**Hand-over after the visit to the hire firm**

They rent handling equipment to car plants and want a driverless low tug. It follows magnetic floor tape, reads floor tags, drives under a wheeled cart, raises a pin into the cart's catch and tows it away. The cart stands on its own castors. Hirers treat the units roughly, move them from plant to plant and expect repairs on site with hand tools.

- Volume: 200 a year. Mid-priced: cost counts, but a stopped line costs the hirer more.
- Tows 1,000 kg at 40 m/min, equally well in both directions, for 8 hours on a charge.
- Starts that load on a 1° slope and takes curves of 1 m radius.
- Indoor concrete, sometimes dusty, with dips and bumps of 8 mm.
- The carts leave a tunnel 550 mm wide and 390 mm high. Two guide rails under each cart stand 500 mm apart, with their lower edges 330 mm above the floor.
- The catch hangs on the centreline, 200 mm wide, also down to 330 mm. It takes a 30 mm upright pin, which must enter by at least 30 mm. It has play, so allow for a snatch of 4,000 N.
- Parking bays allow 2.4 m of length. The hirers' hoists allow 320 kg.
- Existing chargers stand on one side of the track. Their two spring brushes press sideways, 76 mm apart and 112 mm above the floor, at 50 A.
- It works among people, to ISO 3691-4. Staff must be able to push a dead unit clear.

We have the usual shop for handling equipment: machining, welding, sheet work, sawing and assembly. Suppliers cover castings, forgings, plastics and rubber, extrusions, gears, springs, heat treatment, coatings, circuit boards and catalogue drives.

**Design reasoning**

**What the floor must give**

The pull comes first. With my budget of 250 kg for the vehicle, the train weighs 1,250 kg. On 1° the slope takes 214 N, rolling resistance at 2% takes 245 N, and a gentle start at 0.2 m/s² takes 250 N: about 710 N. At a friction of 0.4, the driven wheels need nearly 1,800 N on them. That is most of the vehicle's weight, so the layout has to share weight between driving and standing level.

The other loads are the 4,000 N snatch and the side pull in a 1 m curve, taken at full speed: 1,000 kg × (0.667 m/s)² / 1 m = 444 N, at the top of the pin.

**Steering both ways**

One swivelling drive unit with fixed castors behind it is cheaper. In reverse it steers from the tail, and its two wheels would each need 710 × 0.075 / 2 = 27 N m. I use two identical units, 415 mm either side of the middle, each with a tape sensor before and behind. Four wheels then need 13.3 N m each. The battery takes the space between the units, and four swivel castors near the ends hold the body level.

Each unit steers by the speed difference of its two wheels, so it needs no steering motor. An encoder geared to the swivel reads the angle. A 1 m curve needs about 25°. I allow 92° each way, so that the vehicle can also turn on the spot.

A gearmotor on each wheel's own axis would be simplest, but it is 202 mm long and there are only 250 mm between the two wheels. So the motors lie before and behind the axles, pointing opposite ways, and drive by short 06B chains. Each motor's tail passes a notch in the opposite side of the box, and the motor drops out downward without the box being split.

The motor is a 200 W, 3,000 rpm servo, which gives 0.64 N m. A 25:1 gearhead and 21:15 sprockets make 35:1. At 85% efficiency that is 19 N m; I count on 18. The speed is 3,000 / 35 × π × 0.15 m = 40.4 m/min.

**Keeping the wheels down**

With drive wheels and castors all fixed to the body, an 8 mm dip would lift the drive wheels clear. Each unit therefore slides on its swivel post under a coil spring, and rocks 3° on two pivot pins to share the load between its wheels. It can rise 10 mm and drop 16 mm: with the castors on a bump and the unit in a dip, a drop of 10 mm would leave its wheels 6 mm off the floor. The spring has 13 N/mm and is squeezed from 115 to 59 mm, which gives 730 N. Two springs and two units of about 22 kg put 1,900 N on the drive wheels.

The post is a hollow 50 mm shaft in two taper roller bearings. The motor and sensor cables pass down its 36 mm bore, and their bows under the lid take the 26 mm of travel. The lowest 6 mm are bored to 42 mm, as a plain end would press 1 mm into the motor cables when the unit rises. The cables are clamped 0.45 m apart, so 90° of swivel is 200° of twist a metre, and I buy cable made for 360°.

**A body inside the tunnel**

With 25 mm a side for wander, 500 mm of the tunnel is usable. A frame of 40 mm tube would leave 420 mm inside, but a swivelling drive unit sweeps 426 mm. So the sides are 6 mm plate, skin and frame in one, 468 mm apart inside. Bulkheads, drive seats, castor shelves and noses are laser-cut plate, welded in a jig and powder-coated. At 200 a year this needs no press tools. The drive seats' dowel and tapped holes are drilled after welding, because the swivel and pin units locate on them.

The deck is 315 mm high and its wear plates reach 319 mm, 11 mm under the catch. Only the guide rollers and lifting eyes stand higher, out beside the catch. The rollers measure 485 mm across, for the 500 mm between the rails. An aluminium strip along each side takes the rubbing and is changed by its screws, whose heads stand 2 mm proud and wear first.

**A pin that may meet metal**

A screw or cam that forces the pin upward would jam if the catch isn't yet overhead. Here a spring inside the pin lifts it, with 67 N at the bottom and 40 N at the top, and a motor-driven crank only pushes it down. If the pin meets the edge of the catch it waits, and springs in when the catch arrives. A rubber washer takes that blow. The crank's 27 mm throw gives 12 / 0.027 = 444 N at the motor's rated torque.

The pin is hardened 30 mm shafting, bored 19.5 mm for the spring. With 4,000 N at its tip, 58 mm above the bush, the bending stress is 232 N m / 2,178 mm³ = 107 N/mm². Two units, 250 mm either side of the middle, let either end tow.

**Stopping, power and recovery**

Each motor has a spring-applied brake. Safety scanners, bumpers and stop buttons at both ends feed a safety relay, which cuts torque and brake supply together. At a friction of 0.3 the train slows at 570 / 1,250 = 0.46 m/s² and stops in 0.49 m, plus 0.1 m of delay. Down a 1° slope this grows to about 0.9 m. The protective field reaches 1.5 m. An outer field of 3 m slows the vehicle to 6 m/min before that.

The battery is bought, 25.6 V and 100 Ah, or 2,560 Wh. Towing without a pause takes 245 × 0.673 / 0.85 = 194 W at the motor shafts, and by my estimate 300 W with electrical losses, electronics and brakes. 80% of the battery then lasts 6.8 hours. Two copper plates in one side meet the charger's brushes, and stay dead until the battery closes their contactor.

For a dead unit, each brake has a latching hand lever, reached through the wheel arch. With power left, a switch on each nose frees the brakes and lowers the pins.

**Putting it together**

The frame is welded and coated first. Drive units are built on the bench and go in from below. Encoders and pin units go in from above, then come castors, electrics, battery, lids, rollers and eyes. Power cables run mostly along one side and signals along the other, with a plug at each module. The lids over the drive bays are notched round rollers and eyes, so each lifts off alone.

**Check against the brief**

The larger battery and the other changes named here are still missing from the model that follows, and hold up its release.

- *1,000 kg at 40 m/min:* met on paper on the straight, at 40.4 m/min either way, with 18 N m against 13.3. There is almost no speed in hand: 0.8 mm of tread wear brings it under 40. Wheel sprockets of 20 teeth must come in, with the motors' slots 2.5 mm further out, for 42.4 m/min and 17 N m.
- *Start on 1°:* met on an even, clean floor, 0.4 × 1,900 = 760 N against 710, or 725 if the vehicle weighs 278 kg. On dust, at 0.3, there are 570 N, and 508 N with both units in 8 mm dips as well. Slope and rolling alone take up to 470 N, so the train then barely gets away: to be tested. With the castors on bumps too, 445 N are left and it doesn't start. Springs 8 mm longer would give 508 N, but take 208 N off the castors, so the 278 kg must be confirmed first.
- *1 m curves:* met at 35 m/min only, as the outer wheels run on a radius of 1.15 m and 40.4 / 1.15 = 35. The side pull is then 342 N. Level running is to be tested. At 250 kg the castors keep 550 N, and 550 × 0.17 / 0.244 holds 383 N at the pin's top, which leaves little in hand. Adding up the pieces points to 278 kg, which leaves 820 N and holds 570 N. This is why the battery floor is 12 mm thick. I weigh the first unit and add ballast if it is light.
- *8 mm dips and bumps:* met for grip, with 10 mm up and 16 mm down. Castors in dips with a drive unit on a bump can ask for 16 mm up: after 10 the unit carries the body, with up to 6 mm under those castors. Its wheels grip, but the body can rock for a moment: to be tested. The full 16 mm would need at least a shorter sleeve, lower pivot plates and more room for the cables under the post.
- *Floor tags:* a reader at each end, 60 mm up; its range is to be checked with the hirers' tags.
- *Tunnel:* met, 490 of 550 mm over the strips' screw heads and 348 of 390 mm over the eyes.
- *Guide rails:* met, 15 mm of play.
- *Catch:* met on a level floor, the pin rises to 369 mm and enters by 39 mm. With the vehicle in 8 mm dips and the cart on bumps only 23 of the 30 mm are left; the other way round, the catch fouls the wear plates by 5 mm. The stroke must grow and the deck come down.
- *Snatch:* met in the pin, with 107 N/mm² against a yield point above 300; the frame's stress under the pin unit is to be worked out, then tested. At 250 kg the castors hold the body level against 550 × 0.78 / 0.369 = 1,160 N along the pin's top, so a snatch can make it nod for a moment. How far, and whether the pin stays in, is to be worked out.
- *Length:* met, 2,130 of 2,400 mm.
- *Mass:* met at 250 to 280 of 320 kg, to be weighed.
- *8 hours:* missed on paper, with 6.8; the 300 W is to be tested. 300 × 8 / 0.8 = 3,000 Wh calls for a 120 Ah battery, some 5 kg heavier. That gives 8.2 hours, too few if the test finds much over 300 W, and the bay has only some 20 mm to spare, in height: a battery that fits has still to be found.
- *Charger:* met for height, spacing and 50 A (63 A fuse), on one side only. A vehicle turned end for end can't charge: the other side needs plates too, unless the hirer can rule this out.
- *ISO 3691-4:* to be tested. From 12 m/min the train brakes in 33 mm at a friction of 0.4, inside the bumper's 44 mm hollow. On dust it would need all 44 mm, before any delay. The outer field therefore slows it to 6 m/min: even on a dusty slope it then stops in 18 mm, plus 15 mm of delay. The 0.9 m stop on a dusty slope would nearly use up a field of 1 m, and with both units in dips, at 508 N, it becomes 1.05 m. With the castors on bumps as well, at 445 N, it becomes 1.3 m, and from 6 m/min the train takes 42 of the bumper's 44 mm. So the field is set to 1.5 m and the outer one to 3 m, since slowing down takes almost as far as stopping; the scanner allows 2 m and 4 m. On a guessed friction 42 mm is too close, so 6 m/min must become 5, which takes 31 mm. A safe monitor for that speed has to be added, and the performance levels worked out.
- *Pushing a dead unit:* provided for, effort to be tested. The wheels don't lift, so the gearheads turn with them. Without any power a raised pin stays up, and the cart has to be pushed along too, against 245 N and the gearheads: the pin needs a hand release.
- *Site repair:* motors, wheels, bumpers and strips come off with hand tools, but motors and wheels need the vehicle raised.
- *Price:* not costed; suppliers' quotes are needed before release.

design.py (build123d, millimetres) builds the pieces and their assembly, and ends with product, the parts list, where each made piece names the folder of its shop programs. Its other words: bodies: what moves as one, the first standing still; joins: how the copies of a body hold; joints: a tree, each at 0 in the pose drawn; stops: copies that meet at the end of a range; couples: gears, screws, belts and cables; followers: pushed along until they touch; rolls: how it runs on the floor; springs: their two ends; cables: drawn only; order: each copy with the way it comes from, and how far; show: about six seconds of the product at work; along: threaded on before the wire is fixed; yearly: how many are made in a year; spec: the ratings, loads, sizes and flows of such a product; drives: what moves each axis; tools: tool points with their payload. Part 1 of 4:

FILE: design.py
"""Low-profile two-way tunnel AGV. It follows floor tape on two swivelling twin-wheel drive units
drives under a cart, raises a pin into the cart's catch and tows 1000 kg at 40 m/min."""

import math

from build123d import *


UP, DOWN = (0, 0, 1), (0, 0, -1)
PX, NX, PY, NY = (1, 0, 0), (-1, 0, 0), (0, 1, 0), (0, -1, 0)
LOW, HIGH = (Align.CENTER, Align.CENTER, Align.MIN), (Align.CENTER, Align.CENTER, Align.MAX)
BOTH = (1, -1)
PITCH = {3: 0.5, 4: 0.7, 5: 0.8, 6: 1, 8: 1.25, 10: 1.5, 12: 1.75}  # metric coarse
CLEAR = {3: 3.4, 4: 4.5, 5: 5.5, 6: 6.6, 8: 9, 10: 11, 12: 13}  # clearance drills
SINK = 2.25  # countersink for ISO 10642, in thread diameters
EDGE = 0.5  # lead-in chamfer of turned pieces
ROLLER_FIT, AXLE_FIT, TAPER_FIT = 0.012, 0.015, 0.03  # interference of the outer rings: M7, M7 and N7
HEX = 22  # hexagon bar of pivot pins and guide rods, across flats
NUT_M6 = (6, 10, 5.2)  # ISO 4032
WASHERS = {5: (5.3, 10, 1), 6: (6.4, 12, 1.6), 8: (8.4, 16, 1.6), 10: (10.5, 20, 2), 12: (13, 24, 2.5)}  # ISO 7089

# ---------------------------------------------------------------- body
# Cut edges that a hand meets are chamfered 0.3 on large pieces and tumbled on small ones; they are drawn square
HALF_L, HALF_W, WALL = 1000, 240, 6
INNER = HALF_W - WALL
SKIRT_Z, STEP_Z, BROW_Z, DECK_Z = 25, 117, 263, 315
STEP_X, DECK_X = 895, 660
SLOPE = math.degrees(math.atan2(DECK_Z - BROW_Z, STEP_X - DECK_X))
SLOPE_L = math.hypot(DECK_Z - BROW_Z, STEP_X - DECK_X)
DRIVE_X, CASTOR_X, CASTOR_Y, PIN_X, CART_X = 415, 780, 170, 250, 550
ARCH_BASE, ARCH_TOP, ARCH_Z, ARCH_R = 270, 128, 156, 18  # cut-outs at the drive wheels
NOTCH_L, NOTCH_Z, NOTCH_CUT = 164, 87, 28  # cut-outs at the castors
PLUG_X, PLUG_Z, PLUG_D = 652, 294, 8  # holes that the frame hangs by in the paint shop
BAND_L, BAND_H, BAND_T, BAND_Z = 1770, 44, 3, 183
BAND_ROW = 13.5  # six pairs of screws, and five more in the upper row
BAND_SLOT = 6  # length of the slots under the screws' heads
BAND_SCREWS = [(350 * (k - 2.5), s * BAND_ROW) for k in range(6) for s in BOTH] + [(368 * (k - 2), BAND_ROW) for k in range(5)]
LID_T, SEAM, BROW_GAP = 3, 1.5, 0.5  # the seam takes up the welded frame's scatter
LID_W = 2 * (INNER - SEAM)
LID_Z = DECK_Z - LID_T
NOSE_T = BULKHEAD_T = 4
BAY_X, END_X = 186, 636  # inner faces of the battery and end bulkheads
SEAT_Z, SEAT_T, SHELF_Z, SHELF_T, FLOOR_Z, FLOOR_T = 174, 8, 100, 8, 34, 12
SEAT_TOP, SHELF_TOP, FLOOR_TOP = SEAT_Z + SEAT_T, SHELF_Z + SHELF_T, FLOOR_Z + FLOOR_T
RAIL_W, RAIL_T = 50, 12
LEDGE_L, LEDGE_W, LEDGE_T = 200, 20, 8
SPLIT_X = BAY_X + BULKHEAD_T / 2  # seam between the lids
LANE_Y, LANE_Z, GROMMET_D, SMALL_GROMMET_D = 200, 262, 40, 20  # cable ways
ROLLER_XS, ROLLER_Y = (485, 602), 215
EYE_X, EYE_Y = 650, 215  # the eye turns all round beside its roller
PULL_Y, PULL_L, PULL_W, PULL_DEEP = 150, 94, 34, 18  # finger pocket in the centre lid
CENTRE_LID_XS, DRIVE_LID_XS = (-160, 160), (215, 380, 545)  # screws along the rails
LEDGE_SCREWS = (-80, 80)
DECK_PLATE_L, DECK_PLATE_W, DECK_PLATE_T = 82, 124, 4
DECK_PLATE_SCREWS = [(a * 30, b * 50) for a in BOTH for b in BOTH]
WIPER_D, WIPER_BORE, WIPER_T = 45, 29, 5  # squeezed to 4 under its deck plate
PIN_FLOAT = 3  # room round a pin in its deck plate, and round its wiper in the lid

# ---------------------------------------------------------------- fittings on deck and ends
ROLLER_D, ROLLER_H, ROLLER_GAP = 55, 30, 2
ROLLER_BEARING = (15, 32, 9)  # 6002
ROLLER_SEATS = (6, 20)  # undersides of its two bearings above the deck
STUD_KEY, STUD_KEY_DEEP = 8, 8  # hexagon socket in the top of its stud
BUMPER_L, BUMPER_DEEP, BUMPER_H, BUMPER_Z, BUMPER_CAP = 456, 64, 44, 49, 6
CHAMBER_W, CHAMBER_DEEP, CHAMBER_FLOOR = 28, 44, 10  # the bumper's hollow, which yields after the contact has closed
TIP_W, TIP_DEEP, TIP_FLOOR = 10, 5, 56  # the chamber of its contact strip, in the tip
TEE_STEM, TEE_HEAD, TEE_T = 16, 28, 4  # section of the bumper's rail
BUMPER_SCREWS = (-200, -70, 70, 200)
BUMPER_LEAD, BUMPER_LEAD_Y = 8, 216  # the lead leaves at the end that slides on last
SCANNER_W, SCANNER_BASE, SCANNER_H, SCANNER_Z = 60, 40, 84, 123
BRACKET_T, BRACKET_W, BRACKET_H = 3, 86, 91
BRACKET_SCREWS = [(s * 36, z) for s in BOTH for z in (12, 60)]
SCANNER_SCREWS, SCANNER_LEAD, SCANNER_SOCKET = [(s * 21, 20) for s in BOTH], 22, 16
HORN_Y, HORN_Z, PANEL_HOLE = 130, 200, 22.3  # aerial or sounder on one side of each scanner, release switch on the other
# On the slopes: down the slope from the deck's edge, and across
PANEL_STOP, END_STOP, BUTTONS_AT, BUTTON_D = (162, 0), (165, -190), [(130, 110), (98, 110)], 19
DISPLAY_AT, DISPLAY_L, DISPLAY_W, DISPLAY_DEEP = (90, -120), 84, 116, 30
DISPLAY_SCREWS = [(a * 47, b * 63) for a in BOTH for b in BOTH]
STOP_HEAD, STOP_RISES, STOP_DEEP = 38, (19, 31), 47  # a low head on the plain end, a tall one on the panel
CASTOR_D, CASTOR_W, CASTOR_TRAIL = 75, 32, 32
CASTOR_BOLTS = [(a * 40, b * 30) for a in BOTH for b in BOTH]  # top plate 100 x 85 with holes at 80 x 60

# ---------------------------------------------------------------- drive unit
WHEEL_D, WHEEL_W, TRACK = 150, 50, 300
AXLE_Z = WHEEL_D / 2
WHEEL_IN, WHEEL_OUT = (TRACK - WHEEL_W) / 2, (TRACK + WHEEL_W) / 2
HUB_D, HUB_RING, HUB_RING_W, HUB_RING_DEEP, HUB_RECESS = 104, 79, 8, 5, 55
CAP_D, CAP_T = 44, 7
TREAD_T, TREAD_SIDE, TREAD_R = 8, 4, 5
ANCHORS, ANCHOR_D, ANCHOR_PCD = 8, 8, 118  # holes through the rim, which the tread fills
AXLE_BEARING = (25, 52, 15)  # 6205
AXLE_D = AXLE_BEARING[0]
KEY_W, KEY_H, KEY_L, KEY_SUNK, KEY_Y = 8, 7, 50, 4, 136  # DIN 6885 A 8 x 7
BOX_Y, BOX_T, BOX_L, BOX_H = 86, 10, 308, 86  # BOX_Y: the side plates' inner faces
BOX_OUT = BOX_Y + BOX_T
HOUSING_IN, HOUSING_D, HOUSING_PILOT, HOUSING_FLANGE, HOUSING_PCD = 34, 70, 60, 86, 74
CHAIN_PITCH, CHAIN_LINKS, CHAIN_ROLLER, CHAIN_Y, TOOTH_T = 9.525, 40, 6.35, 110, 5.3  # 06B-1
WHEEL_TEETH, MOTOR_TEETH, WHEEL_SPROCKET_L, MOTOR_SPROCKET_L = 21, 15, 25, 20
SPROCKET_Y = CHAIN_Y - TOOTH_T / 2
HUB_IN = SPROCKET_Y + WHEEL_SPROCKET_L
MOTOR_W, MOTOR_PILOT, MOTOR_PCD, MOTOR_SHAFT = 60, 50, 70, 14  # 60 mm servo flange
GEARHEAD_L, SERVO_L, BRAKE_L = 72, 85, 45
MOTOR_L = GEARHEAD_L + SERVO_L + BRAKE_L
MOTOR_PLUGS, MOTOR_PLUG_L = {"power": (16, 94, 12), "encoder": (12, 78.5, 18)}, 20  # diameter, depth behind the flange, drop below the axis
LEVER_L, LEVER_W, LEVER_T, LEVER_SWING, PEG_D, PEG_R = 45, 10, 6, 60, 4, 22  # hand release of the brake
TENSION = 4  # the motor slides so far to tension its chain
PIVOT_X, PIVOT_T, PIVOT_Z, PIVOT_D, PIVOT_TIP = 57, 12, 125, 16, 8
PIVOT_SCREWS = (-25, 25)
BLOCK_L, BLOCK_W, BLOCK_H, ROCK = 111.6, 77, 26, 3
BLOCK_Z, BLOCK_TOP = PIVOT_Z - BLOCK_H / 2, PIVOT_Z + BLOCK_H / 2
MOUNT_T, TAPE_L, TAPE_W, TAPE_H, TAPE_Z = 3, 170, 22, 25, 21  # 20 above the floor tape
TAPE_X = BOX_L / 2 + 2 * MOUNT_T + TAPE_W / 2
MOUNT_SCREWS, TAPE_SCREWS, GUARD_SCREWS = (-8, 28), (-70, 70), (-46, 46)
GUARD_T, GUARD_Y = 1.5, 121
POST_D, POST_BORE, POST_Z, BUMP, SLEEVE_D, SLEEVE_FIT = 50, 36, 95, 10, 66, 62
DROOP, POST_END, MOUTH_D = 16, 89, 42  # below its cable bush the post is bored wider, so that the cables keep their room when the unit rises
POST_KEY_L, POST_KEY_Z = 45, 152.5  # feather key DIN 6885 A 8 x 7, which turns the post with the drive box
FELT_Z, GREASE_ZS, GROOVE_W, FELT_D, GREASE_D = 117, (132, 170), 4, 57, 53  # grooves in the sleeve
# The springs, 13 N/mm and 730 N as fitted, put 1900 N on the drive wheels and leave 820 N on the castors.
# These hold the body level against 570 N across a raised pin, and 1700 N along it.
SPRING_D, SPRING_WIRE, SPRING_COILS, SPRING_FREE, SPRING_TOP = 80, 6.5, 3.5, 115, 197
TAPER_D, TAPER_T, TAPER_CUP = 80, 20, 15.5  # 32010
SEAL_D, SEAL_T, SEAL_Z, CONE_Z, SHOULDER_T = 60, 8, 203.5, 213, 4
CUP_Z = CONE_Z + TAPER_T
TAB_Z, TAB_T, TAB_D, TAB_W = CUP_Z + SHOULDER_T + TAPER_T, 1.25, 74, 6  # tab washer MB10, DIN 5406
NUT_Z, NUT_T, NUT_D, NUT_SLOT = TAB_Z + TAB_T, 11, 70, 2.5  # lock nut KM10, DIN 981
COLLAR_D, COLLAR_T, SPRING_SEAT_T = 55, 3, 5
BARREL_D, BARREL_TOP, FLANGE_D, FLANGE_T, FLANGE_PCD, DOWEL_D = 106, 260, 150, 16, 130, 8
NECK_D, NECK_KEY_W, NECK_KEY_DEEP, ARM_Z, ARM_T, ARM_L, ARM_W = 45, 7, 2, 270.5, 12, 70, 20
ARM_HUB, EAR_L, EAR_W, SLIT, PINCH_X = 58, 40, 23, 3, 33  # the arm's slit clamp holds 150 N m
MODULE, GEAR_TEETH, PINION_TEETH, GEAR_T, BACKLASH = 1, 96, 52, 4, 0.09  # off each wheel's teeth; the acetal pinion takes up half of the play at 60 C
GEAR_Z, GEAR_BORE, GEAR_SCREWS = ARM_Z + ARM_T, NECK_D + 0.15, [(-29, 0), (-40, 0)]
SHAFT_TOP = GEAR_Z + GEAR_T + EDGE
ENCODER_X = MODULE * (GEAR_TEETH + PINION_TEETH) / 2
ENCODER_D, ENCODER_L, ENCODER_PILOT, ENCODER_PCD, ENCODER_SHAFT, ENCODER_PLATE_T = 36, 40, 20, 29, 6, 8
PINION_HUB, PINION_HUB_L, PINION_T, ENCODER_SHAFT_L = 22, 11, 8, 20
PINION_Z = GEAR_Z + (GEAR_T - PINION_T) / 2  # wider than the gear, so that its height needs no fine setting
SWIVEL_RANGE, BUFFER_R, BUFFER_D, BUFFER_BORE, BUFFER_H = 92, 62, 20, 12.4, 10  # the stops bear 96 N m, by which the wheels slip
LINER_BORE, LINER_L, LINER_LIP = 33, 12, 1.5

# ---------------------------------------------------------------- pin unit
PIN_D, PIN_BORE, PIN_STUB, PIN_STROKE, PIN_SPARE = 30, 19.5, 25, 50, 1
PIN_TOP = DECK_Z + DECK_PLATE_T
ROD_D, ROD_L, ROD_FOOT, ROD_Y, ROD_THREAD = 13, 80, 3, 38, 6
PIN_Z = SEAT_TOP + ROD_FOOT + PIN_SPARE
LIFT_Z, LIFT_T, LIFT_BORE = PIN_Z + 4, 6, PIN_STUB + 0.04
PIN_SPRING_D, PIN_SPRING_WIRE, PIN_SPRING_COILS, PIN_SPRING_L, PIN_SPRING_FREE = 18, 1.6, 28, 115, 240  # 67 N down, 40 N up
BUSH_D, BUSH_L, BUSH_FLANGE, BUSH_FLANGE_T, BUSH_PCD = 45, 60, 74, 10, 60  # flanged plain linear bearing for a 30 mm shaft
PIN_BUFFER_D, PIN_BUFFER_BORE, PIN_BUFFER_T = 42, 29, 5  # rubber washer, stretched over the pin: it meets the bush when the pin springs up into a catch
HAT_T, HAT_R, HAT_L, HAT_IN, HAT_FOOT = 8, 10, 104, 60, 104
HAT_TOP = LIFT_Z + LIFT_T + PIN_STROKE + PIN_BUFFER_T + BUSH_L - BUSH_FLANGE_T
HAT_SCREWS = [(a * 38, b * 90) for a in BOTH for b in BOTH]
FOLLOWER_D, FOLLOWER_W, CRANK_T, CRANK_SHAFT, CRANK_BOSS = 16, 11, 10, 14, 34
FOLLOWER_STUD, FOLLOWER_STUD_L = 6, 16
FOLLOWER_GAP = 4  # the roller stands clear of the raised pin's lift plate, even with the buffer squeezed
CRANK_R = (PIN_STROKE + FOLLOWER_GAP) / 2
CRANK_Z = LIFT_Z + LIFT_T + FOLLOWER_D / 2 + CRANK_R
CRANK_Y = 8 - HAT_IN + CRANK_T  # its inner face; the follower's nut passes behind it
# The motor draws the pin out of a catch which presses on it with 650 N; that takes 13.5 N m for a moment, of its peak of 20 N m
WORM_L, WORM_W, WORM_T, WORM_BACK, WORM_CAN, WORM_END, WORM_PILOT = 84, 56, 47, 26, 46, 150, 22
WORM_SCREWS = [(x, s * 20) for x in (-18, 38) for s in BOTH]
FLAG_AT, FLAG_D, FLAG_H, FLAG_T = (22, 46), 24, 15, 5  # the switches' target, a DIN 464 M6 thumb screw
FLAG_Z = LIFT_Z + LIFT_T + FLAG_H - FLAG_T / 2
SWITCH_Y, SWITCH_ZS = FLAG_AT[1] + FLAG_D / 2 + 1, (FLAG_Z - 1, FLAG_Z + PIN_STROKE + 1)  # the gap of 1 mm is set by the switch's thread

# ---------------------------------------------------------------- electrics
BATTERY_L, BATTERY_W, BATTERY_H = 336, 200, 225
TRAY_T, TRAY_W, TRAY_H = 2, 272, 40
STRAP_T, STRAP_W, STRAP_X, STRAP_Y = 2, 30, 100, 122
BATTERY_Z = FLOOR_TOP + TRAY_T
BATTERY_TOP = BATTERY_Z + BATTERY_H
PAD_L, PAD_W, PAD_T, BATTERY_GAP = 100, 28, 6, 4  # foam pads, squeezed by a third, take up the case's tolerance
STRIP_Y = 161  # switchgear stands on the floor on both sides of the battery
SWITCHGEAR = {"fuse": (-135, STRIP_Y), "control fuse": (-45, STRIP_Y), "drive": (45, STRIP_Y), "minus": (135, STRIP_Y),
              "charge": (145, -STRIP_Y), "charge fuse": (-145, -STRIP_Y)}
GEAR_W, GEAR_SCREW_X, STUD_X = 44, 30, 14
ISOLATOR_AT, CHARGE_AT, PRECHARGE_AT = (-55, 112), (86, 112), (70, BAND_Z)  # on the far side, clear of the wheels' tracks
ISOLATOR_D, ISOLATOR_FLANGE, ISOLATOR_FLANGE_T, ISOLATOR_DEEP = 64, 76, 3, 40
ISOLATOR_SCREWS = [(a * 31, b * 31) for a in BOTH for b in BOTH]
CHARGE_L, CHARGE_W, CHARGE_T, CONTACT_L, CONTACT_W, CONTACT_T, CONTACT_X, CONTACT_GAP = 184, 86, 10, 60, 50, 8, 38, 6
CHARGE_SCREWS, CONTACT_SCREWS = [(a * 83, b * 33) for a in BOTH for b in BOTH], (-18, 18)
PRECHARGE_L, PRECHARGE_W, PRECHARGE_FOOT, PRECHARGE_SCREWS = 50, 16, 2, [(s * 20, s * 11.5) for s in BOTH]
BOARD_L, BOARD_W, BOARD_T, BOARD_X, BOARD_Y, STANDOFF = 140, 80, 1.6, DRIVE_X + 60, 142, 10
BOARD_SCREWS = [(a * 64, b * 34) for a in BOTH for b in BOTH]
BOARD_PORTS = {"down": (-45, 29), "up": (-27, 29), "tape 1": (-9, 29), "tape 2": (9, 29), "encoder": (27, 29), "cart": (45, 29),
               "motor": (-50, -29), "feed": (-37, -29), "driver": (-20, -29), "bus out": (0, -29), "bus in": (20, -29), "tag": (45, -29)}
DRIVER_H = 44
PLATE_X, PLATE_L, PLATE_W, PLATE_T = 755, 170, 380, 5
PLATE_SCREWS = [(a * 72, b * 176) for a in BOTH for b in BOTH]
DIN_L, DIN_W, DIN_H, DIN_SCREWS = 320, 35, 7.5, (-148, 148)  # top-hat rail, IEC 60715
MODULES = {"Controller": (100, 130, 70), "Safety relay": (100, 90, 80), "Control breaker": (100, 36, 80), "Converter": (100, 70, 80),
           "Branch fuses": (100, 36, 80), "Wireless client": (100, 50, 80)}
MODULE_Y = {1: {"Control breaker": 10, "Converter": 80, "Branch fuses": -36, "Wireless client": -90}, 2: {"Controller": 60, "Safety relay": -70}}  # by end bay
TAG_X, TAG_W, TAG_H, TAG_SCREWS = 800, 80, 40, (-30, 30)
DROP_X, DROP_Y = 868, -28  # where cables come up through the shelf
CART_W, CART_H, CART_SCREWS = 56, 26, [(0, 22), (0, -22)]


# ================================================================ features that many pieces share
def circle_of(diameter, count, start=0):
    return [(diameter / 2 * math.cos(a), diameter / 2 * math.sin(a)) for a in (math.radians(start + 360 * k / count) for k in range(count))]


def level(spots, z, dx=0, dy=0):
    return [(x + dx, y + dy, z) for x, y in spots]


def tapped(size, spots, depth, way=DOWN, blind=False, pitch=None):
    return dict(d=size, spots=spots, depth=depth, way=way, tap=pitch or PITCH[size], blind=blind)


def drilled(d, spots, depth, way=DOWN, ream=False):
    return dict(d=d, spots=spots, depth=depth, way=way, ream=ream)


def sunk(size, spots, depth, way=DOWN):
    return dict(d=size + 1, spots=spots, depth=depth, way=way, sink=SINK * size)


def core_of(row):
    """Diameter and depth of the drill that goes before the tap."""
    return round(row["d"] - row["tap"] + 0.001, 1), row["depth"] + 3 * row["tap"]


def drill(rows):
    """Cuts rows of holes from the piece that is being built."""
    for row in rows:
        with Locations(*[Plane(spot, z_dir=-Vector(row["way"])) for spot in row["spots"]]):
            Cylinder(row["d"] / 2, row["depth"], align=HIGH, mode=Mode.SUBTRACT)
            if row.get("blind"):
                Cylinder(core_of(row)[0] / 2, core_of(row)[1], align=HIGH, mode=Mode.SUBTRACT)
            if row.get("sink"):
                Cone(row["d"] / 2, row["sink"] / 2, (row["sink"] - row["d"]) / 2, align=HIGH, mode=Mode.SUBTRACT)


def stepped(steps, sign=1, edge=EDGE):
    """Points (radius, z) along steps (diameter, from, to) of a shaft (sign 1) or a bore (-1), with lead-in chamfers."""
    points = []
    for k, (d, z0, z1) in enumerate(steps):
        for z, way, other in ((z0, 1, k - 1), (z1, -1, k + 1)):
            rise = sign * (d - steps[other][0]) / 2 if 0 <= other < len(steps) else 2 * edge
            points += [(d / 2 - sign * edge, z), (d / 2, z + way * edge)][::way] if rise > edge and d else [(d / 2, z)]
    return points


def half_section(outside, bore=(), grooves=()):
    """The sketch of a turned piece about z."""
    inside = stepped(bore, -1) if bore else [(0, outside[0][1]), (0, outside[-1][2])]
    with BuildSketch(Plane.XZ) as section:
        Polygon(*stepped(outside), *inside[::-1], align=None)
        for d, z0, z1 in grooves:
            with Locations((d / 2, z0)):
                Rectangle(d, z1 - z0, align=Align.MIN, mode=Mode.SUBTRACT)
    return section.sketch


def folded(line, t, radius=None):
    """The sketch of sheet t thick along a middle line (x, z) with square bends; their inner radius is t unless it is given."""
    radius = radius or t
    corners = [Vector(p) for p in line]
    ways = [(b - a).normalized() for a, b in zip(corners, corners[1:])]
    lefts = [Vector(-w.Y, w.X) for w in ways]
    shifts = [lefts[0], *(a + b for a, b in zip(lefts, lefts[1:])), lefts[-1]]
    with BuildSketch(Plane.XZ) as section:
        Polygon(*[p - s * t / 2 for p, s in zip(corners, shifts)], *[p + s * t / 2 for p, s in zip(corners, shifts)][::-1], align=None)
        for p, s, a, b in zip(corners[1:], shifts[1:], ways, ways[1:]):
            turn = a.cross(b).Z
            fillet(section.vertices().sort_by_distance(p + s * turn * t / 2)[0], radius)
            fillet(section.vertices().sort_by_distance(p - s * turn * t / 2)[0], radius + t)
    return section.sketch


def mirrored(points):
    """An outline from its right half."""
    return [*points, *[(-x, y) for x, y in points[::-1]]]


def involute(teeth):
    """The sketch of a spur gear with 20 degree teeth, one of them on +x."""
    pitch, angle = MODULE * teeth / 2, math.radians(20)
    radii = (pitch - 1.25 * MODULE, pitch, pitch + MODULE)
    rolled = [math.acos(pitch * math.cos(angle) / r) for r in radii]
    halves = [math.degrees((math.pi * MODULE / 2 - BACKLASH) / (2 * pitch) + math.tan(angle) - angle - math.tan(a) + a) for a in rolled]
    edges = []
    for k in range(teeth):
        rising, falling, following = [[Vector(r, 0).rotate(Axis.Z, 360 * n / teeth + s * h) for r, h in zip(radii, halves)] for n, s in ((k, -1), (k, 1), (k + 1, -1))]
        edges += [Edge.make_three_point_arc(*rising), Edge.make_line(rising[2], falling[2]), Edge.make_three_point_arc(*falling[::-1]), Edge.make_line(falling[0], following[0])]
    return Face(Wire(edges))


# Circlips to DIN 471, by shaft: thickness, groove diameter, lug height, width of the back, gap
CIRCLIPS = {15: (1, 14.3, 3.6, 2.2, 3.3), 25: (1.2, 23.9, 4.4, 3, 4.2), 50: (2, 47, 6.9, 5.1, 6.5)}


def clip_groove(shaft, z, way):
    """The groove of a circlip that bears on a face at z and lies above (1) or below (-1) it."""
    return (CIRCLIPS[shaft][1], *sorted((z, z + way * (CIRCLIPS[shaft][0] + 0.1))))


# ================================================================ welded frame
SIDE_HOLES = [tapped(4, level(BAND_SCREWS, WALL, dy=BAND_Z), WALL)]
PLUG_SPOTS = [(s * PLUG_X, PLUG_Z) for s in BOTH]


def make_side_plate():
    with BuildPart() as plate:
        with BuildSketch() as side:
            Polygon(*mirrored([(HALF_L, SKIRT_Z), (HALF_L, STEP_Z), (STEP_X, STEP_Z), (STEP_X, BROW_Z), (DECK_X, DECK_Z)]), align=None)
            step = side.vertices().filter_by(lambda v: abs(v.Y - STEP_Z) < 0.01)
            fillet(step.filter_by(lambda v: abs(v.X) > STEP_X + 1), 2 * NOSE_T)
            fillet(side.vertices().filter_by(lambda v: abs(v.Y - STEP_Z) < 0.01 and abs(v.X) < STEP_X + 1), NOSE_T)
            with Locations((DRIVE_X, 0), (-DRIVE_X, 0)):
                Polygon(*mirrored([(ARCH_BASE / 2, SKIRT_Z), (ARCH_TOP / 2, ARCH_Z)]), align=None, mode=Mode.SUBTRACT)
            fillet(side.vertices().filter_by(lambda v: abs(v.Y - ARCH_Z) < 0.01), ARCH_R)
            with Locations((CASTOR_X, 0), (-CASTOR_X, 0)):
                Polygon(*mirrored([(NOTCH_L / 2, SKIRT_Z), (NOTCH_L / 2, NOTCH_Z - NOTCH_CUT), (NOTCH_L / 2 - NOTCH_CUT, NOTCH_Z)]), align=None, mode=Mode.SUBTRACT)
            fillet(side.vertices().filter_by(lambda v: SKIRT_Z + 1 < v.Y < NOTCH_Z + 1), WALL)
            fillet(side.vertices().filter_by(lambda v: v.Y < SKIRT_Z + 1 and abs(v.X) < HALF_L - 1), WALL / 2)
            with Locations(PLUG_SPOTS):
                Circle(PLUG_D / 2, mode=Mode.SUBTRACT)
        extrude(amount=WALL)
        drill(SIDE_HOLES)
    return plate.part


FAR_SIDE_HOLES = [tapped(size, level(spots, WALL, *at), WALL) for size, spots, at in
                  ((4, ISOLATOR_SCREWS, ISOLATOR_AT), (5, CHARGE_SCREWS, CHARGE_AT), (3, PRECHARGE_SCREWS, PRECHARGE_AT))]


def make_far_side_plate():
    """With openings that the isolator and the charge block close."""
    with BuildPart() as plate:
        add(make_side_plate())
        with BuildSketch():
            with Locations(ISOLATOR_AT):
                Circle(ISOLATOR_D / 2 + 0.3)
            with Locations(CHARGE_AT):
                RectangleRounded(2 * (CONTACT_X + CONTACT_GAP) + CONTACT_L, CONTACT_W + 2 * CONTACT_GAP, 12)
        extrude(amount=WALL, mode=Mode.SUBTRACT)
        drill(FAR_SIDE_HOLES)
    return plate.part


# The nose's origin is on the floor under the step's inner corner
STEP_L = HALF_L - STEP_X
NOSE_LINE = [(-NOSE_T / 2, BROW_Z - LID_T - BROW_GAP), (-NOSE_T / 2, STEP_Z - NOSE_T / 2), (STEP_L - NOSE_T / 2, STEP_Z - NOSE_T / 2), (STEP_L - NOSE_T / 2, SKIRT_Z)]
NOSE_HOLES = [tapped(4, [(STEP_L, y, BUMPER_Z) for y in BUMPER_SCREWS], NOSE_T, NX), drilled(BUMPER_LEAD, [(STEP_L, BUMPER_LEAD_Y, BUMPER_Z)], NOSE_T, NX),
              tapped(4, [(0, y, SCANNER_Z + z) for y, z in BRACKET_SCREWS], NOSE_T, NX)]


def make_nose():
    with BuildPart() as nose:
        extrude(folded(NOSE_LINE, NOSE_T), INNER, both=True)
        with BuildSketch(Plane.YZ):
            with Locations((0, SCANNER_Z + SCANNER_LEAD)):
                Circle(SCANNER_SOCKET / 2 + 2)
            with Locations((HORN_Y, HORN_Z), (-HORN_Y, HORN_Z)):
                Circle(PANEL_HOLE / 2)
        extrude(amount=-NOSE_T, mode=Mode.SUBTRACT)
        drill(NOSE_HOLES)
    return nose.part


def bulkhead(bottom):
    """A wall across the body, notched for the deck rails, with a cable way on each side."""
    with BuildPart() as wall:
        with BuildSketch():
            Polygon(*mirrored([(INNER, bottom), (INNER, LID_Z - RAIL_T), (INNER - RAIL_W, LID_Z - RAIL_T), (INNER - RAIL_W, LID_Z)]), align=None)
            with Locations((LANE_Y, LANE_Z), (-LANE_Y, LANE_Z)):
                Circle(GROMMET_D / 2, mode=Mode.SUBTRACT)
        extrude(amount=BULKHEAD_T)
    return wall.part


def make_battery_bulkhead():
    return bulkhead(FLOOR_Z - WALL)


def make_end_bulkhead():
    return bulkhead(SHELF_Z - SHELF_T)


FLANGE_SCREWS, FLANGE_DOWELS = circle_of(FLANGE_PCD, 6, 30), circle_of(FLANGE_PCD, 2)
RODS = [(0, 0), (0, ROD_Y)]
SEAT_HOLES = [tapped(8, level(HAT_SCREWS, SEAT_T, dx=PIN_X - DRIVE_X), SEAT_T), tapped(ROD_THREAD, level(RODS, SEAT_T, dx=PIN_X - DRIVE_X), SEAT_T),
              tapped(4, [p for s in BOTH for p in level(BOARD_SCREWS, SEAT_T, BOARD_X - DRIVE_X, s * BOARD_Y)], SEAT_T),
              drilled(DOWEL_D + 0.2, level(FLANGE_DOWELS, SEAT_T), SEAT_T)]


def make_drive_seat():
    """The roof of a drive bay; its origin is on the swivel's axis."""
    with BuildPart() as seat:
        with BuildSketch():
            with Locations((BAY_X + BULKHEAD_T - DRIVE_X, 0)):
                Rectangle(END_X - BAY_X - BULKHEAD_T, 2 * INNER, align=(Align.MIN, Align.CENTER))
            Circle(BARREL_D / 2 + 0.3, mode=Mode.SUBTRACT)
            with Locations(FLANGE_SCREWS):
                Circle(CLEAR[10] / 2, mode=Mode.SUBTRACT)
        extrude(amount=SEAT_T)
        drill(SEAT_HOLES)
    return seat.part


SHELF_HOLES = [tapped(8, [p for s in BOTH for p in level(CASTOR_BOLTS, SHELF_T, dy=s * CASTOR_Y)], SHELF_T),
               tapped(5, level(PLATE_SCREWS, SHELF_T, dx=PLATE_X - CASTOR_X) + [(TAG_X - CASTOR_X, y, SHELF_T) for y in TAG_SCREWS], SHELF_T)]


def make_castor_shelf():
    """The floor of an end bay; its origin is midway between the castors."""
    with BuildPart() as shelf:
        with BuildSketch():
            with Locations((END_X + BULKHEAD_T - CASTOR_X, 0)):
                Rectangle(HALF_L - NOSE_T - END_X - BULKHEAD_T, 2 * INNER, align=(Align.MIN, Align.CENTER))
            with Locations((DROP_X - CASTOR_X, DROP_Y)):
                Circle(SMALL_GROMMET_D / 2, mode=Mode.SUBTRACT)
            with Locations([(PLATE_X - CASTOR_X, y) for y in DIN_SCREWS]):
                Circle(SHELF_T / 2, mode=Mode.SUBTRACT)  # room for the tips of the rail's screws
        extrude(amount=SHELF_T)
        drill(SHELF_HOLES)
    return shelf.part


STRAP_SCREWS = [(a * STRAP_X, b * STRAP_Y) for a in BOTH for b in BOTH]
SWITCHGEAR_SCREWS = [(x + s * GEAR_SCREW_X, y) for x, y in SWITCHGEAR.values() for s in BOTH]
FLOOR_HOLES = [tapped(6, level(STRAP_SCREWS, FLOOR_T), FLOOR_T), tapped(5, level(SWITCHGEAR_SCREWS, FLOOR_T), FLOOR_T)]


def make_battery_floor():
    """Heavy plate: it ties the sides together under the battery, and keeps the weight low and on the castors."""
    with BuildPart() as floor:
        with BuildSketch():
            Rectangle(2 * BAY_X, 2 * INNER)
        extrude(amount=FLOOR_T)
        drill(FLOOR_HOLES)
    return floor.part


RAIL_Y = INNER - RAIL_W / 2
RAIL_HOLES = [tapped(4, [(x, ROLLER_Y - RAIL_Y, RAIL_T) for x in (*CENTRE_LID_XS, *DRIVE_LID_XS, *[-x for x in DRIVE_LID_XS])], RAIL_T),
              tapped(8, [(s * EYE_X, EYE_Y - RAIL_Y, RAIL_T) for s in BOTH], RAIL_T),
              tapped(12, [(s * x, ROLLER_Y - RAIL_Y, RAIL_T) for s in BOTH for x in ROLLER_XS], RAIL_T)]


def make_deck_rail():
    """Flat bar under each edge of the deck; it carries lids, rollers and lifting eyes."""
    with BuildPart() as rail:
        Box(2 * DECK_X, RAIL_W, RAIL_T, align=LOW)
        drill(RAIL_HOLES)
    return rail.part


LEDGE_Y = INNER - LEDGE_W / 2
LEDGE_HOLES = [tapped(4, [(x, 0, LEDGE_T) for x in LEDGE_SCREWS], LEDGE_T)]


def make_slope_ledge():
    """Flat bar that a sloping cover is screwed to."""
    with BuildPart() as ledge:
        Box(LEDGE_L, LEDGE_W, LEDGE_T, align=LOW)
        drill(LEDGE_HOLES)
    return ledge.part


# ================================================================ lids, covers and deck fittings
CENTRE_LID_SCREWS = [(x, s * ROLLER_Y) for x in CENTRE_LID_XS for s in BOTH]
CENTRE_LID_HOLES = [sunk(4, level(CENTRE_LID_SCREWS, LID_T), LID_T)]


def make_centre_lid():
    with BuildPart() as lid:
        with BuildSketch():
            RectangleRounded(2 * SPLIT_X - SEAM, LID_W, 1)
            with Locations((0, PULL_Y)):
                RectangleRounded(PULL_L + 0.4, PULL_W + 0.4, 4, mode=Mode.SUBTRACT)
        extrude(amount=LID_T)
        drill(CENTRE_LID_HOLES)
    return lid.part


DRIVE_LID_SCREWS = [(x, s * ROLLER_Y) for x in DRIVE_LID_XS for s in BOTH]
ROLLER_SPOTS, EYE_SPOTS = [(x, s * ROLLER_Y) for x in ROLLER_XS for s in BOTH], [(EYE_X, s * EYE_Y) for s in BOTH]
DECK_PLATE_SPOTS = [(at + x, y) for at in (PIN_X, CART_X) for x, y in DECK_PLATE_SCREWS]
DRIVE_LID_HOLES = [sunk(4, level(DRIVE_LID_SCREWS, LID_T) + level(CART_SCREWS, LID_T, dx=CART_X), LID_T)]


LID_NOTCH = ROLLER_D + 2 * SEAM


def make_drive_lid():
    """Notched round the guide rollers and lifting eyes, so that it lifts off alone."""
    with BuildPart() as lid:
        with BuildSketch() as outline:
            with Locations((SPLIT_X + SEAM / 2, 0)):
                Rectangle(DECK_X - SPLIT_X - SEAM, LID_W, align=(Align.MIN, Align.CENTER))
            for x, length in zip(ROLLER_XS, (LID_NOTCH, 2 * LID_NOTCH)):  # the outer notch runs on past the eye
                with Locations([(x - LID_NOTCH / 2, s * (ROLLER_Y + LID_NOTCH / 2)) for s in BOTH]):
                    RectangleRounded(length + 0.4, 2 * LID_NOTCH, LID_NOTCH / 2, align=(Align.MIN, Align.CENTER), mode=Mode.SUBTRACT)
            fillet(outline.vertices().filter_by(lambda v: abs(v.Y) > LID_W / 2 - 0.01 or v.X > DECK_X - SEAM), 1)
            for spots, d in ((DECK_PLATE_SPOTS, CLEAR[4]), ([(PIN_X, 0)], WIPER_D + 2 * PIN_FLOAT), ([(CART_X, 0)], PIN_D + 1)):
                with Locations(spots):
                    Circle(d / 2, mode=Mode.SUBTRACT)
        extrude(amount=LID_T)
        drill(DRIVE_LID_HOLES)
    return lid.part


COVER_SCREWS = [(SLOPE_L / 2 + x, s * LEDGE_Y) for x in LEDGE_SCREWS for s in BOTH]
END_COVER_HOLES = [sunk(4, level(COVER_SCREWS, LID_T), LID_T)]
PANEL_COVER_HOLES = [*END_COVER_HOLES, tapped(3, level(DISPLAY_SCREWS, LID_T, *DISPLAY_AT), LID_T)]


def slope_blank(stop):
    """The sketch of a sloping cover, with the hole for its stop button."""
    with BuildSketch() as blank:
        with Locations((SEAM, 0)):
            RectangleRounded(SLOPE_L - SEAM, LID_W, 1, align=(Align.MIN, Align.CENTER))
        with Locations(stop):
            Circle(PANEL_HOLE / 2, mode=Mode.SUBTRACT)
    return blank.sketch


def make_end_cover():
    with BuildPart() as cover:
        extrude(slope_blank(END_STOP), LID_T)
        drill(END_COVER_HOLES)
    return cover.part


def make_panel_cover():
    with BuildPart() as cover:
        extrude(slope_blank(PANEL_STOP), LID_T)
        with BuildSketch():
            with Locations(DISPLAY_AT):
                RectangleRounded(DISPLAY_L + 1, DISPLAY_W + 1, 3)
            with Locations(BUTTONS_AT):
                Circle(BUTTON_D / 2 + 0.15)
        extrude(amount=LID_T, mode=Mode.SUBTRACT)
        drill(PANEL_COVER_HOLES)
    return cover.part


def make_side_band():
    """A rubbing strip along the side. The middle screw places it; the others stand in slots, which take up scatter and warmth."""
    with BuildPart() as band:
        with BuildSketch():
            RectangleRounded(BAND_L, BAND_H, 2)
            with Locations((0, BAND_ROW)):
                Circle(CLEAR[4] / 2, mode=Mode.SUBTRACT)
            with Locations([(x, y) for x, y in BAND_SCREWS if x]):
                SlotOverall(BAND_SLOT, CLEAR[4], mode=Mode.SUBTRACT)
        extrude(amount=BAND_T)
    return band.part


DECK_PLATE_HOLES = [sunk(4, level(DECK_PLATE_SCREWS, DECK_PLATE_T), DECK_PLATE_T)]


def make_deck_plate():
    """A wear plate round a tow pin or a cart sensor."""
    with BuildPart() as plate:
        with BuildSketch():
            RectangleRounded(DECK_PLATE_L, DECK_PLATE_W, 4)
            Circle(PIN_D / 2 + PIN_FLOAT, mode=Mode.SUBTRACT)
        extrude(amount=DECK_PLATE_T)
        drill(DECK_PLATE_HOLES)
    return plate.part


def make_pin_wiper():
    """Oiled felt round the pin, under its deck plate."""
    with BuildPart() as wiper:
        with BuildSketch():
            Circle(WIPER_D / 2)
            Circle(WIPER_BORE / 2, mode=Mode.SUBTRACT)
        extrude(amount=WIPER_T)
    return wiper.part


ROLLER_TOP, ROLLER_CLIP = ROLLER_GAP + ROLLER_H, ROLLER_SEATS[1] + ROLLER_BEARING[2]
ROLLER_OUTSIDE = [(ROLLER_D, ROLLER_GAP, ROLLER_TOP)]
ROLLER_INSIDE = [(ROLLER_BEARING[1] - ROLLER_FIT, ROLLER_GAP, ROLLER_SEATS[0] + ROLLER_BEARING[2]), (ROLLER_BEARING[1] - 4, ROLLER_SEATS[0] + ROLLER_BEARING[2], ROLLER_SEATS[1]),
                 (ROLLER_BEARING[1] - ROLLER_FIT, ROLLER_SEATS[1], ROLLER_TOP)]


def make_guide_roller():
    """It runs along the guide channel under a cart."""
    with BuildPart() as roller:
        revolve(half_section(ROLLER_OUTSIDE, ROLLER_INSIDE), Axis.Z)
    return roller.part


def hexagon_turned(outside, grooves):
    """A piece that is turned from hexagon bar; the widest step keeps the flats."""
    with BuildPart() as piece:
        revolve(half_section(outside, grooves=grooves), Axis.Z)
        with BuildSketch(Plane.XY.offset(outside[0][1])):
            RegularPolygon(HEX / 2, 6, major_radius=False)
        extrude(amount=outside[-1][2] - outside[0][1], mode=Mode.INTERSECT)
    return piece.part


HEX_D = 25  # the bar's corners are skimmed to this
STUD_RELIEF = 3
STUD_OUTSIDE = [(12, -STUD_RELIEF - RAIL_T, 0), (25, 0, 4.5), (19, 4.5, ROLLER_SEATS[0]), (ROLLER_BEARING[0] - 0.03, ROLLER_SEATS[0], ROLLER_TOP)]  # g6 once plated
STUD_GROOVES = [(9.5, -STUD_RELIEF, 0), clip_groove(15, ROLLER_CLIP, 1)]


def make_roller_stud():
    """It screws into the deck rail with its roller on, onto a washer."""
    with BuildPart() as stud:
        revolve(half_section(STUD_OUTSIDE, grooves=STUD_GROOVES), Axis.Z)
        drill([drilled(STUD_KEY, [(0, 0, ROLLER_TOP)], STUD_KEY_DEEP + 3)])
        with BuildSketch(Plane.XY.offset(ROLLER_TOP)):
            RegularPolygon(STUD_KEY / 2 + 0.05, 6, major_radius=False)
        extrude(amount=-STUD_KEY_DEEP, mode=Mode.SUBTRACT)
    return stud.part


TEE = mirrored([(TEE_STEM / 2, 0), (TEE_STEM / 2, TEE_T), (TEE_HEAD / 2, TEE_T), (TEE_HEAD / 2, 2 * TEE_T)])
BUMPER_RAIL_HOLES = [sunk(4, [(0, y, 2 * TEE_T) for y in BUMPER_SCREWS], 2 * TEE_T)]


def make_bumper_rail():
    """A tee section that the rubber edge slides on; the edge's lead runs into the open notch at its end."""
    with BuildPart() as rail:
        with BuildSketch(Plane.XZ):
            Polygon(*TEE, align=None)
        extrude(amount=BUMPER_L / 2, both=True)
        with BuildSketch():
            with Locations((0, BUMPER_L / 2)):
                SlotCenterToCenter(BUMPER_L - 2 * BUMPER_LEAD_Y, BUMPER_LEAD, rotation=90)
        extrude(amount=2 * TEE_T, mode=Mode.SUBTRACT)
        drill(BUMPER_RAIL_HOLES)
    return rail.part


BRACKET_LINE = [(BRACKET_T / 2, 0), (BRACKET_T / 2, BRACKET_H - BRACKET_T / 2), (SCANNER_W - 4, BRACKET_H - BRACKET_T / 2)]
BRACKET_HOLES = [sunk(4, [(0, y, z) for y, z in SCANNER_SCREWS], BRACKET_T, PX)]


def make_scanner_bracket():
    """The scanner's back plate, folded over it as a guard."""
    with BuildPart() as bracket:
        extrude(folded(BRACKET_LINE, BRACKET_T), BRACKET_W / 2, both=True)
        fillet(bracket.edges().filter_by(Axis.Z).group_by(Axis.X)[-1], 30)
        with BuildSketch(Plane.YZ):
            with Locations(BRACKET_SCREWS):
                SlotCenterToCenter(2, CLEAR[4], rotation=90)
            with Locations((0, SCANNER_LEAD)):
                Circle(SCANNER_SOCKET / 2 + 2)
        extrude(amount=BRACKET_T, mode=Mode.SUBTRACT)
        drill(BRACKET_HOLES)
    return bracket.part


# ================================================================ drive box
# Pieces on a wheel's axle have z along it, counted from the unit's middle, and y upward.
WHEEL_R, MOTOR_R = [CHAIN_PITCH / 2 / math.sin(math.pi / n) for n in (WHEEL_TEETH, MOTOR_TEETH)]
FREE_LINKS = CHAIN_LINKS - (WHEEL_TEETH + MOTOR_TEETH) / 2
MOTOR_X = round(CHAIN_PITCH / 4 * (FREE_LINKS + math.sqrt(FREE_LINKS ** 2 - 2 * ((WHEEL_TEETH - MOTOR_TEETH) / math.pi) ** 2)), 2)
CHAIN_LEAN = math.asin((WHEEL_R - MOTOR_R) / MOTOR_X)
CHAIN_RUN = MOTOR_X * math.cos(CHAIN_LEAN) / CHAIN_PITCH
HOUSING_SCREWS, MOTOR_SCREWS = circle_of(HOUSING_PCD, 4, 45), [(MOTOR_X + x, y) for x, y in circle_of(MOTOR_PCD, 4, 45)]
PIVOT_SPOTS = [(s * (PIVOT_X + PIVOT_T / 2), y) for s in BOTH for y in PIVOT_SCREWS]
BOX_SIDE_HOLES = [drilled(CLEAR[6], level(HOUSING_SCREWS + PIVOT_SPOTS, BOX_T), BOX_T),
                  tapped(4, [(x, BOX_H / 2, BOX_T / 2) for x in GUARD_SCREWS], 8, NY, blind=True),
                  *[tapped(5, [(s * BOX_L / 2, y, BOX_T / 2) for y in MOUNT_SCREWS], 9, (-s, 0, 0), blind=True) for s in BOTH]]


def make_box_side():
    """It carries one axle housing and one gearmotor; the other motor's tail lies in its notch, and drops out of it."""
    with BuildPart() as side:
        with BuildSketch():
            RectangleRounded(BOX_L, BOX_H, 3)
            Circle(HOUSING_PILOT / 2, mode=Mode.SUBTRACT)
            with Locations((MOTOR_X, 0)):
                SlotCenterToCenter(TENSION, MOTOR_PILOT + 0.4, mode=Mode.SUBTRACT)
            with Locations(MOTOR_SCREWS):
                SlotCenterToCenter(TENSION, CLEAR[5], mode=Mode.SUBTRACT)
            with Locations((-MOTOR_X, MOTOR_W / 2 + 1)):
                RectangleRounded(MOTOR_W + 2 + TENSION, BOX_H, 5, align=(Align.CENTER, Align.MAX), mode=Mode.SUBTRACT)
        extrude(amount=BOX_T)
        drill(BOX_SIDE_HOLES)
    return side.part


PIVOT_UP = PIVOT_Z - AXLE_Z
PIVOT_PLATE_HOLES = [drilled(PIVOT_D + 2, [(0, PIVOT_UP, PIVOT_T)], PIVOT_T, ream=True),
                     *[tapped(6, [(s * BOX_Y, y, PIVOT_T / 2) for y in PIVOT_SCREWS], 12, (-s, 0, 0), blind=True) for s in BOTH]]


def make_pivot_plate():
    """It joins the box's sides and hangs the box on a pivot pin; the cables pass its arch."""
    with BuildPart() as plate:
        with BuildSketch() as outline:
            Polygon(*mirrored([(BOX_Y, -40), (BOX_Y, 38), (22, PIVOT_UP + 18)]), align=None)
            with Locations((0, -40)):
                RectangleRounded(100, 120, 16, mode=Mode.SUBTRACT)
            fillet(outline.vertices().group_by(Axis.Y)[-1], 20)
        extrude(amount=PIVOT_T)
        drill(PIVOT_PLATE_HOLES)
    return plate.part


BEARING_YS = (HOUSING_IN, BOX_OUT - AXLE_BEARING[2])
HOUSING_FLANGE_T = 12
HOUSING_OUTSIDE = [(HOUSING_D, HOUSING_IN, BOX_Y - HOUSING_FLANGE_T), (HOUSING_FLANGE, BOX_Y - HOUSING_FLANGE_T, BOX_Y), (HOUSING_PILOT - 0.05, BOX_Y, BOX_OUT)]
OUTER_SHOULDER = BEARING_YS[1] - 0.2  # the spacer places the outer bearing, so that the end screw doesn't load the balls
HOUSING_INSIDE = [(AXLE_BEARING[1] - AXLE_FIT, HOUSING_IN, HOUSING_IN + AXLE_BEARING[2]), (46, HOUSING_IN + AXLE_BEARING[2], OUTER_SHOULDER),
                  (AXLE_BEARING[1] - AXLE_FIT, OUTER_SHOULDER, BOX_OUT)]
HOUSING_HOLES = [tapped(6, level(HOUSING_SCREWS, BOX_Y), HOUSING_FLANGE_T)]


def make_axle_housing():
    """Seats for two 6205 bearings; its top meets the rocker block at the end of the rocking."""
    with BuildPart() as housing:
        revolve(half_section(HOUSING_OUTSIDE, HOUSING_INSIDE), Axis.Z)
        drill(HOUSING_HOLES)
    return housing.part


CAP_Y = WHEEL_OUT - CAP_T
AXLE_OUTSIDE = [(31, HOUSING_IN - 3, HOUSING_IN), (AXLE_D + 0.01, HOUSING_IN, BOX_OUT), (AXLE_D - 0.02, BOX_OUT, CAP_Y - 1)]  # k6 under the bearings
AXLE_HOLES = [tapped(8, [(0, 0, CAP_Y - 1)], 16, blind=True)]


def make_axle():
    """Its end screw clamps bearings, spacers, sprocket and hub against its head."""
    with BuildPart() as axle:
        revolve(half_section(AXLE_OUTSIDE), Axis.Z)
        with BuildSketch(Plane.YZ.offset(AXLE_D / 2 - KEY_SUNK)):
            with Locations((0, KEY_Y)):
                SlotOverall(KEY_L + 0.2, KEY_W, rotation=90)
        extrude(amount=KEY_H, mode=Mode.SUBTRACT)
        drill(AXLE_HOLES)
    return axle.part


SPACER_D, SPACER_BORE = 32, AXLE_D + 0.2
BEARING_SPACER_L, SPROCKET_SPACER_L = BEARING_YS[1] - HOUSING_IN - AXLE_BEARING[2], SPROCKET_Y - BOX_OUT


def spacer(length):
    with BuildPart() as ring:
        revolve(half_section([(SPACER_D, 0, length)], [(SPACER_BORE, 0, length)]), Axis.Z)
    return ring.part


def make_bearing_spacer():
    return spacer(BEARING_SPACER_L)


def make_sprocket_spacer():
    return spacer(SPROCKET_SPACER_L)


RIM_D, KEYWAY_TOP = WHEEL_D - 2 * TREAD_T, AXLE_D / 2 + 3.3
HUB_OUTSIDE = [(HUB_D, WHEEL_IN, WHEEL_IN + TREAD_SIDE), (RIM_D, WHEEL_IN + TREAD_SIDE, WHEEL_OUT - TREAD_SIDE), (HUB_D, WHEEL_OUT - TREAD_SIDE, WHEEL_OUT)]
HUB_INSIDE = [(88, WHEEL_IN, HUB_IN), (AXLE_D, HUB_IN, CAP_Y), (HUB_RECESS, CAP_Y, WHEEL_OUT)]
ANCHOR_SPOTS, RIM_W = level(circle_of(ANCHOR_PCD, ANCHORS), WHEEL_OUT - TREAD_SIDE), WHEEL_W - 2 * TREAD_SIDE

def make_wheel_hub():
    with BuildPart() as hub:
        revolve(half_section(HUB_OUTSIDE, HUB_INSIDE), Axis.Z)
        with BuildSketch(Plane.XY.offset(WHEEL_OUT)):
            Circle((HUB_RING + HUB_RING_W) / 2)
            Circle((HUB_RING - HUB_RING_W) / 2, mode=Mode.SUBTRACT)
        extrude(amount=-HUB_RING_DEEP, mode=Mode.SUBTRACT)
        with Locations((KEYWAY_TOP / 2, 0, TRACK / 2)):
            Box(KEYWAY_TOP, KEY_W, WHEEL_W, mode=Mode.SUBTRACT)
        drill([drilled(ANCHOR_D, ANCHOR_SPOTS, RIM_W)])
    return hub.part


TREAD_DRAFT = 0.2  # the tread is crowned by this much, so that it leaves its mould


def tread_section():
    """Half the section of the tread with its hub's room filled."""
    with BuildSketch(Plane.XZ) as section:
        Polygon((0, WHEEL_IN), (WHEEL_D / 2 - TREAD_DRAFT, WHEEL_IN), (WHEEL_D / 2, TRACK / 2), (WHEEL_D / 2 - TREAD_DRAFT, WHEEL_OUT), (0, WHEEL_OUT), align=None)
        fillet(section.vertices().group_by(Axis.X)[1], TREAD_R)
    return section.sketch


def make_wheel_tread():
    """Polyurethane of 90 Shore A on the hub's primed rim; the plugs that it forms in the rim's holes key it against turning."""
    with BuildPart() as tread:
        revolve(tread_section(), Axis.Z)
        revolve(half_section(HUB_OUTSIDE), Axis.Z, mode=Mode.SUBTRACT)
        with Locations((0, 0, WHEEL_IN)):
            Cylinder(HUB_D / 2, WHEEL_W, align=LOW, mode=Mode.SUBTRACT)
        with Locations(ANCHOR_SPOTS):
            Cylinder(ANCHOR_D / 2, RIM_W, align=HIGH)
    return tread.part


CAP_OUTSIDE = [(CAP_D, 0, CAP_T)]
CAP_HOLES = [sunk(8, [(0, 0, CAP_T)], CAP_T)]


def make_wheel_cap():
    with BuildPart() as cap:
        revolve(half_section(CAP_OUTSIDE), Axis.Z)
        drill(CAP_HOLES)
    return cap.part


BOX_TOP = AXLE_Z + BOX_H / 2
MOUNT_LINE = [(x + MOUNT_T / 2, z + MOUNT_T / 2) for x, z in
              [(84, BOX_TOP + 5), (BOX_L / 2, BOX_TOP + 5), (BOX_L / 2, TAPE_Z + TAPE_H), (TAPE_X + TAPE_W / 2 + MOUNT_T, TAPE_Z + TAPE_H), (TAPE_X + TAPE_W / 2 + MOUNT_T, 16)]]
MOUNT_SPOTS = [(s * (BOX_Y + BOX_T / 2), AXLE_Z + z) for s in BOTH for z in MOUNT_SCREWS]
MOUNT_HOLES = [drilled(CLEAR[4], [(TAPE_X, y, TAPE_Z + TAPE_H + MOUNT_T) for y in TAPE_SCREWS], MOUNT_T)]
MOUNT_W = 2 * BOX_OUT + 8


def make_sensor_mount():
    """Non-magnetic: a hood over the motor, the tape sensor's shelf, and a lip that sweeps debris away."""
    with BuildPart() as mount:
        extrude(folded(MOUNT_LINE, MOUNT_T), MOUNT_W / 2, both=True)
        with BuildSketch(Plane.YZ.offset(BOX_L / 2)):
            with Locations(MOUNT_SPOTS):
                Circle(CLEAR[5] / 2)
        extrude(amount=MOUNT_T, mode=Mode.SUBTRACT)
        drill(MOUNT_HOLES)
    return mount.part


# The guard's x is along the axle, its y along the chain, its z upward from the axle
GUARD_LINE = [(BOX_Y - 2, BOX_H / 2 + GUARD_T / 2), (GUARD_Y, BOX_H / 2 + GUARD_T / 2), (GUARD_Y, -40)]
GUARD_FROM, GUARD_TO = -56, 140


def make_chain_guard():
    with BuildPart() as guard:
        extrude(Pos(0, GUARD_FROM) * folded(GUARD_LINE, GUARD_T), GUARD_TO - GUARD_FROM, PY)
        with BuildSketch(Plane.YZ.offset(GUARD_Y)):
            with Locations((0, -BOX_H / 2)):
                SlotCenterToCenter(BOX_H, 54, rotation=90)
        extrude(amount=GUARD_T, both=True, mode=Mode.SUBTRACT)
        with Locations([(BOX_Y + BOX_T / 2, y, BOX_H / 2) for y in GUARD_SCREWS]):
            Cylinder(CLEAR[4] / 2, GUARD_T, align=LOW, mode=Mode.SUBTRACT)
    return guard.part


# ================================================================ rocker, suspension and swivel, about the swivel's axis with z from the floor
PIVOT_THREAD, NIPPLE_AT = 23, (0, -BLOCK_W / 2, GREASE_ZS[0])
BLOCK_HOLES = [*[tapped(12, [(s * BLOCK_L / 2, 0, PIVOT_Z)], PIVOT_THREAD + 4, (-s, 0, 0)) for s in BOTH],
               tapped(6, [NIPPLE_AT], (BLOCK_W - SLEEVE_FIT) / 2 + 1, PY)]
BLOCK_R = 8


def make_rocker_block():
    """The spring stands on it and the drive box rocks on its two pins."""
    with BuildPart() as block:
        with BuildSketch(Plane.XY.offset(BLOCK_Z)):
            RectangleRounded(BLOCK_L, BLOCK_W, BLOCK_R)
            Circle(SLEEVE_FIT / 2, mode=Mode.SUBTRACT)
        extrude(amount=BLOCK_H)
        chamfer(block.edges().group_by(Axis.Z)[-1].sort_by(SortBy.LENGTH)[-1], EDGE)
        drill(BLOCK_HOLES)
        with Locations((0, 0, PIVOT_Z)):
            Cylinder(core_of(BLOCK_HOLES[0])[0] / 2, BLOCK_L, rotation=(0, 90, 0), mode=Mode.SUBTRACT)
    return block.part


SLEEVE_OUTSIDE = [(SLEEVE_FIT + 0.08, BLOCK_Z, BLOCK_TOP), (SLEEVE_D, BLOCK_TOP, SPRING_TOP - BUMP)]
SLEEVE_INSIDE = [(POST_D + 0.15, BLOCK_Z, SPRING_TOP - BUMP)]  # it closes by 0.07 when pressed in
SLEEVE_GROOVES = [(d, z - GROOVE_W / 2, z + GROOVE_W / 2) for d, z in ((FELT_D, FELT_Z), *[(GREASE_D, z) for z in GREASE_ZS])]
SLEEVE_HOLES = [*[drilled(PIVOT_TIP + 0.5, [(0, s * (SLEEVE_FIT / 2 + 1), PIVOT_Z)], 10, (0, -s, 0)) for s in BOTH],
                drilled(3, [(-SLEEVE_FIT / 2 - 1, 0, GREASE_ZS[0])], 8, PX)]
SLEEVE_KEY_W, SLEEVE_KEY_TOP = KEY_W + 0.08, POST_D / 2 + 3.3  # within D10, for a sliding hub


def make_suspension_sleeve():
    """It slides on the post and its key, and centres the spring. Grease enters the lower groove and follows the keyway to the upper."""
    with BuildPart() as sleeve:
        revolve(half_section(SLEEVE_OUTSIDE, SLEEVE_INSIDE), Axis.Z)
        for d, z0, z1 in SLEEVE_GROOVES:
            with Locations((0, 0, z0)):
                Cylinder(d / 2, z1 - z0, align=LOW, mode=Mode.SUBTRACT)
        with Locations((SLEEVE_KEY_TOP / 2, 0, BLOCK_Z)):
            Box(SLEEVE_KEY_TOP, SLEEVE_KEY_W, SPRING_TOP - BLOCK_Z, align=LOW, mode=Mode.SUBTRACT)
        drill(SLEEVE_HOLES)
    return sleeve.part


PIVOT_HEAD = PIVOT_X + PIVOT_T + 0.5
PIVOT_OUTSIDE = [(PIVOT_TIP, POST_D / 2 + 1.5, BLOCK_L / 2 - PIVOT_THREAD), (12, BLOCK_L / 2 - PIVOT_THREAD, BLOCK_L / 2), (PIVOT_D - 0.04, BLOCK_L / 2, PIVOT_HEAD), (HEX_D, PIVOT_HEAD, PIVOT_HEAD + 7)]
PIVOT_GROOVES = [(9.5, BLOCK_L / 2 - 3, BLOCK_L / 2)]


def make_pivot_pin():
    """Its shoulder carries the drive box, and its tip secures the pressed sleeve in the rocker block."""
    return hexagon_turned(PIVOT_OUTSIDE, PIVOT_GROOVES)


def coil(outer, wire, length):
    with BuildPart() as spring:
        with BuildSketch():
            Circle(outer / 2)
            Circle(outer / 2 - wire, mode=Mode.SUBTRACT)
        extrude(amount=length)
    return spring.part


def make_suspension_spring():
    return coil(SPRING_D, SPRING_WIRE, SPRING_TOP - BLOCK_TOP)
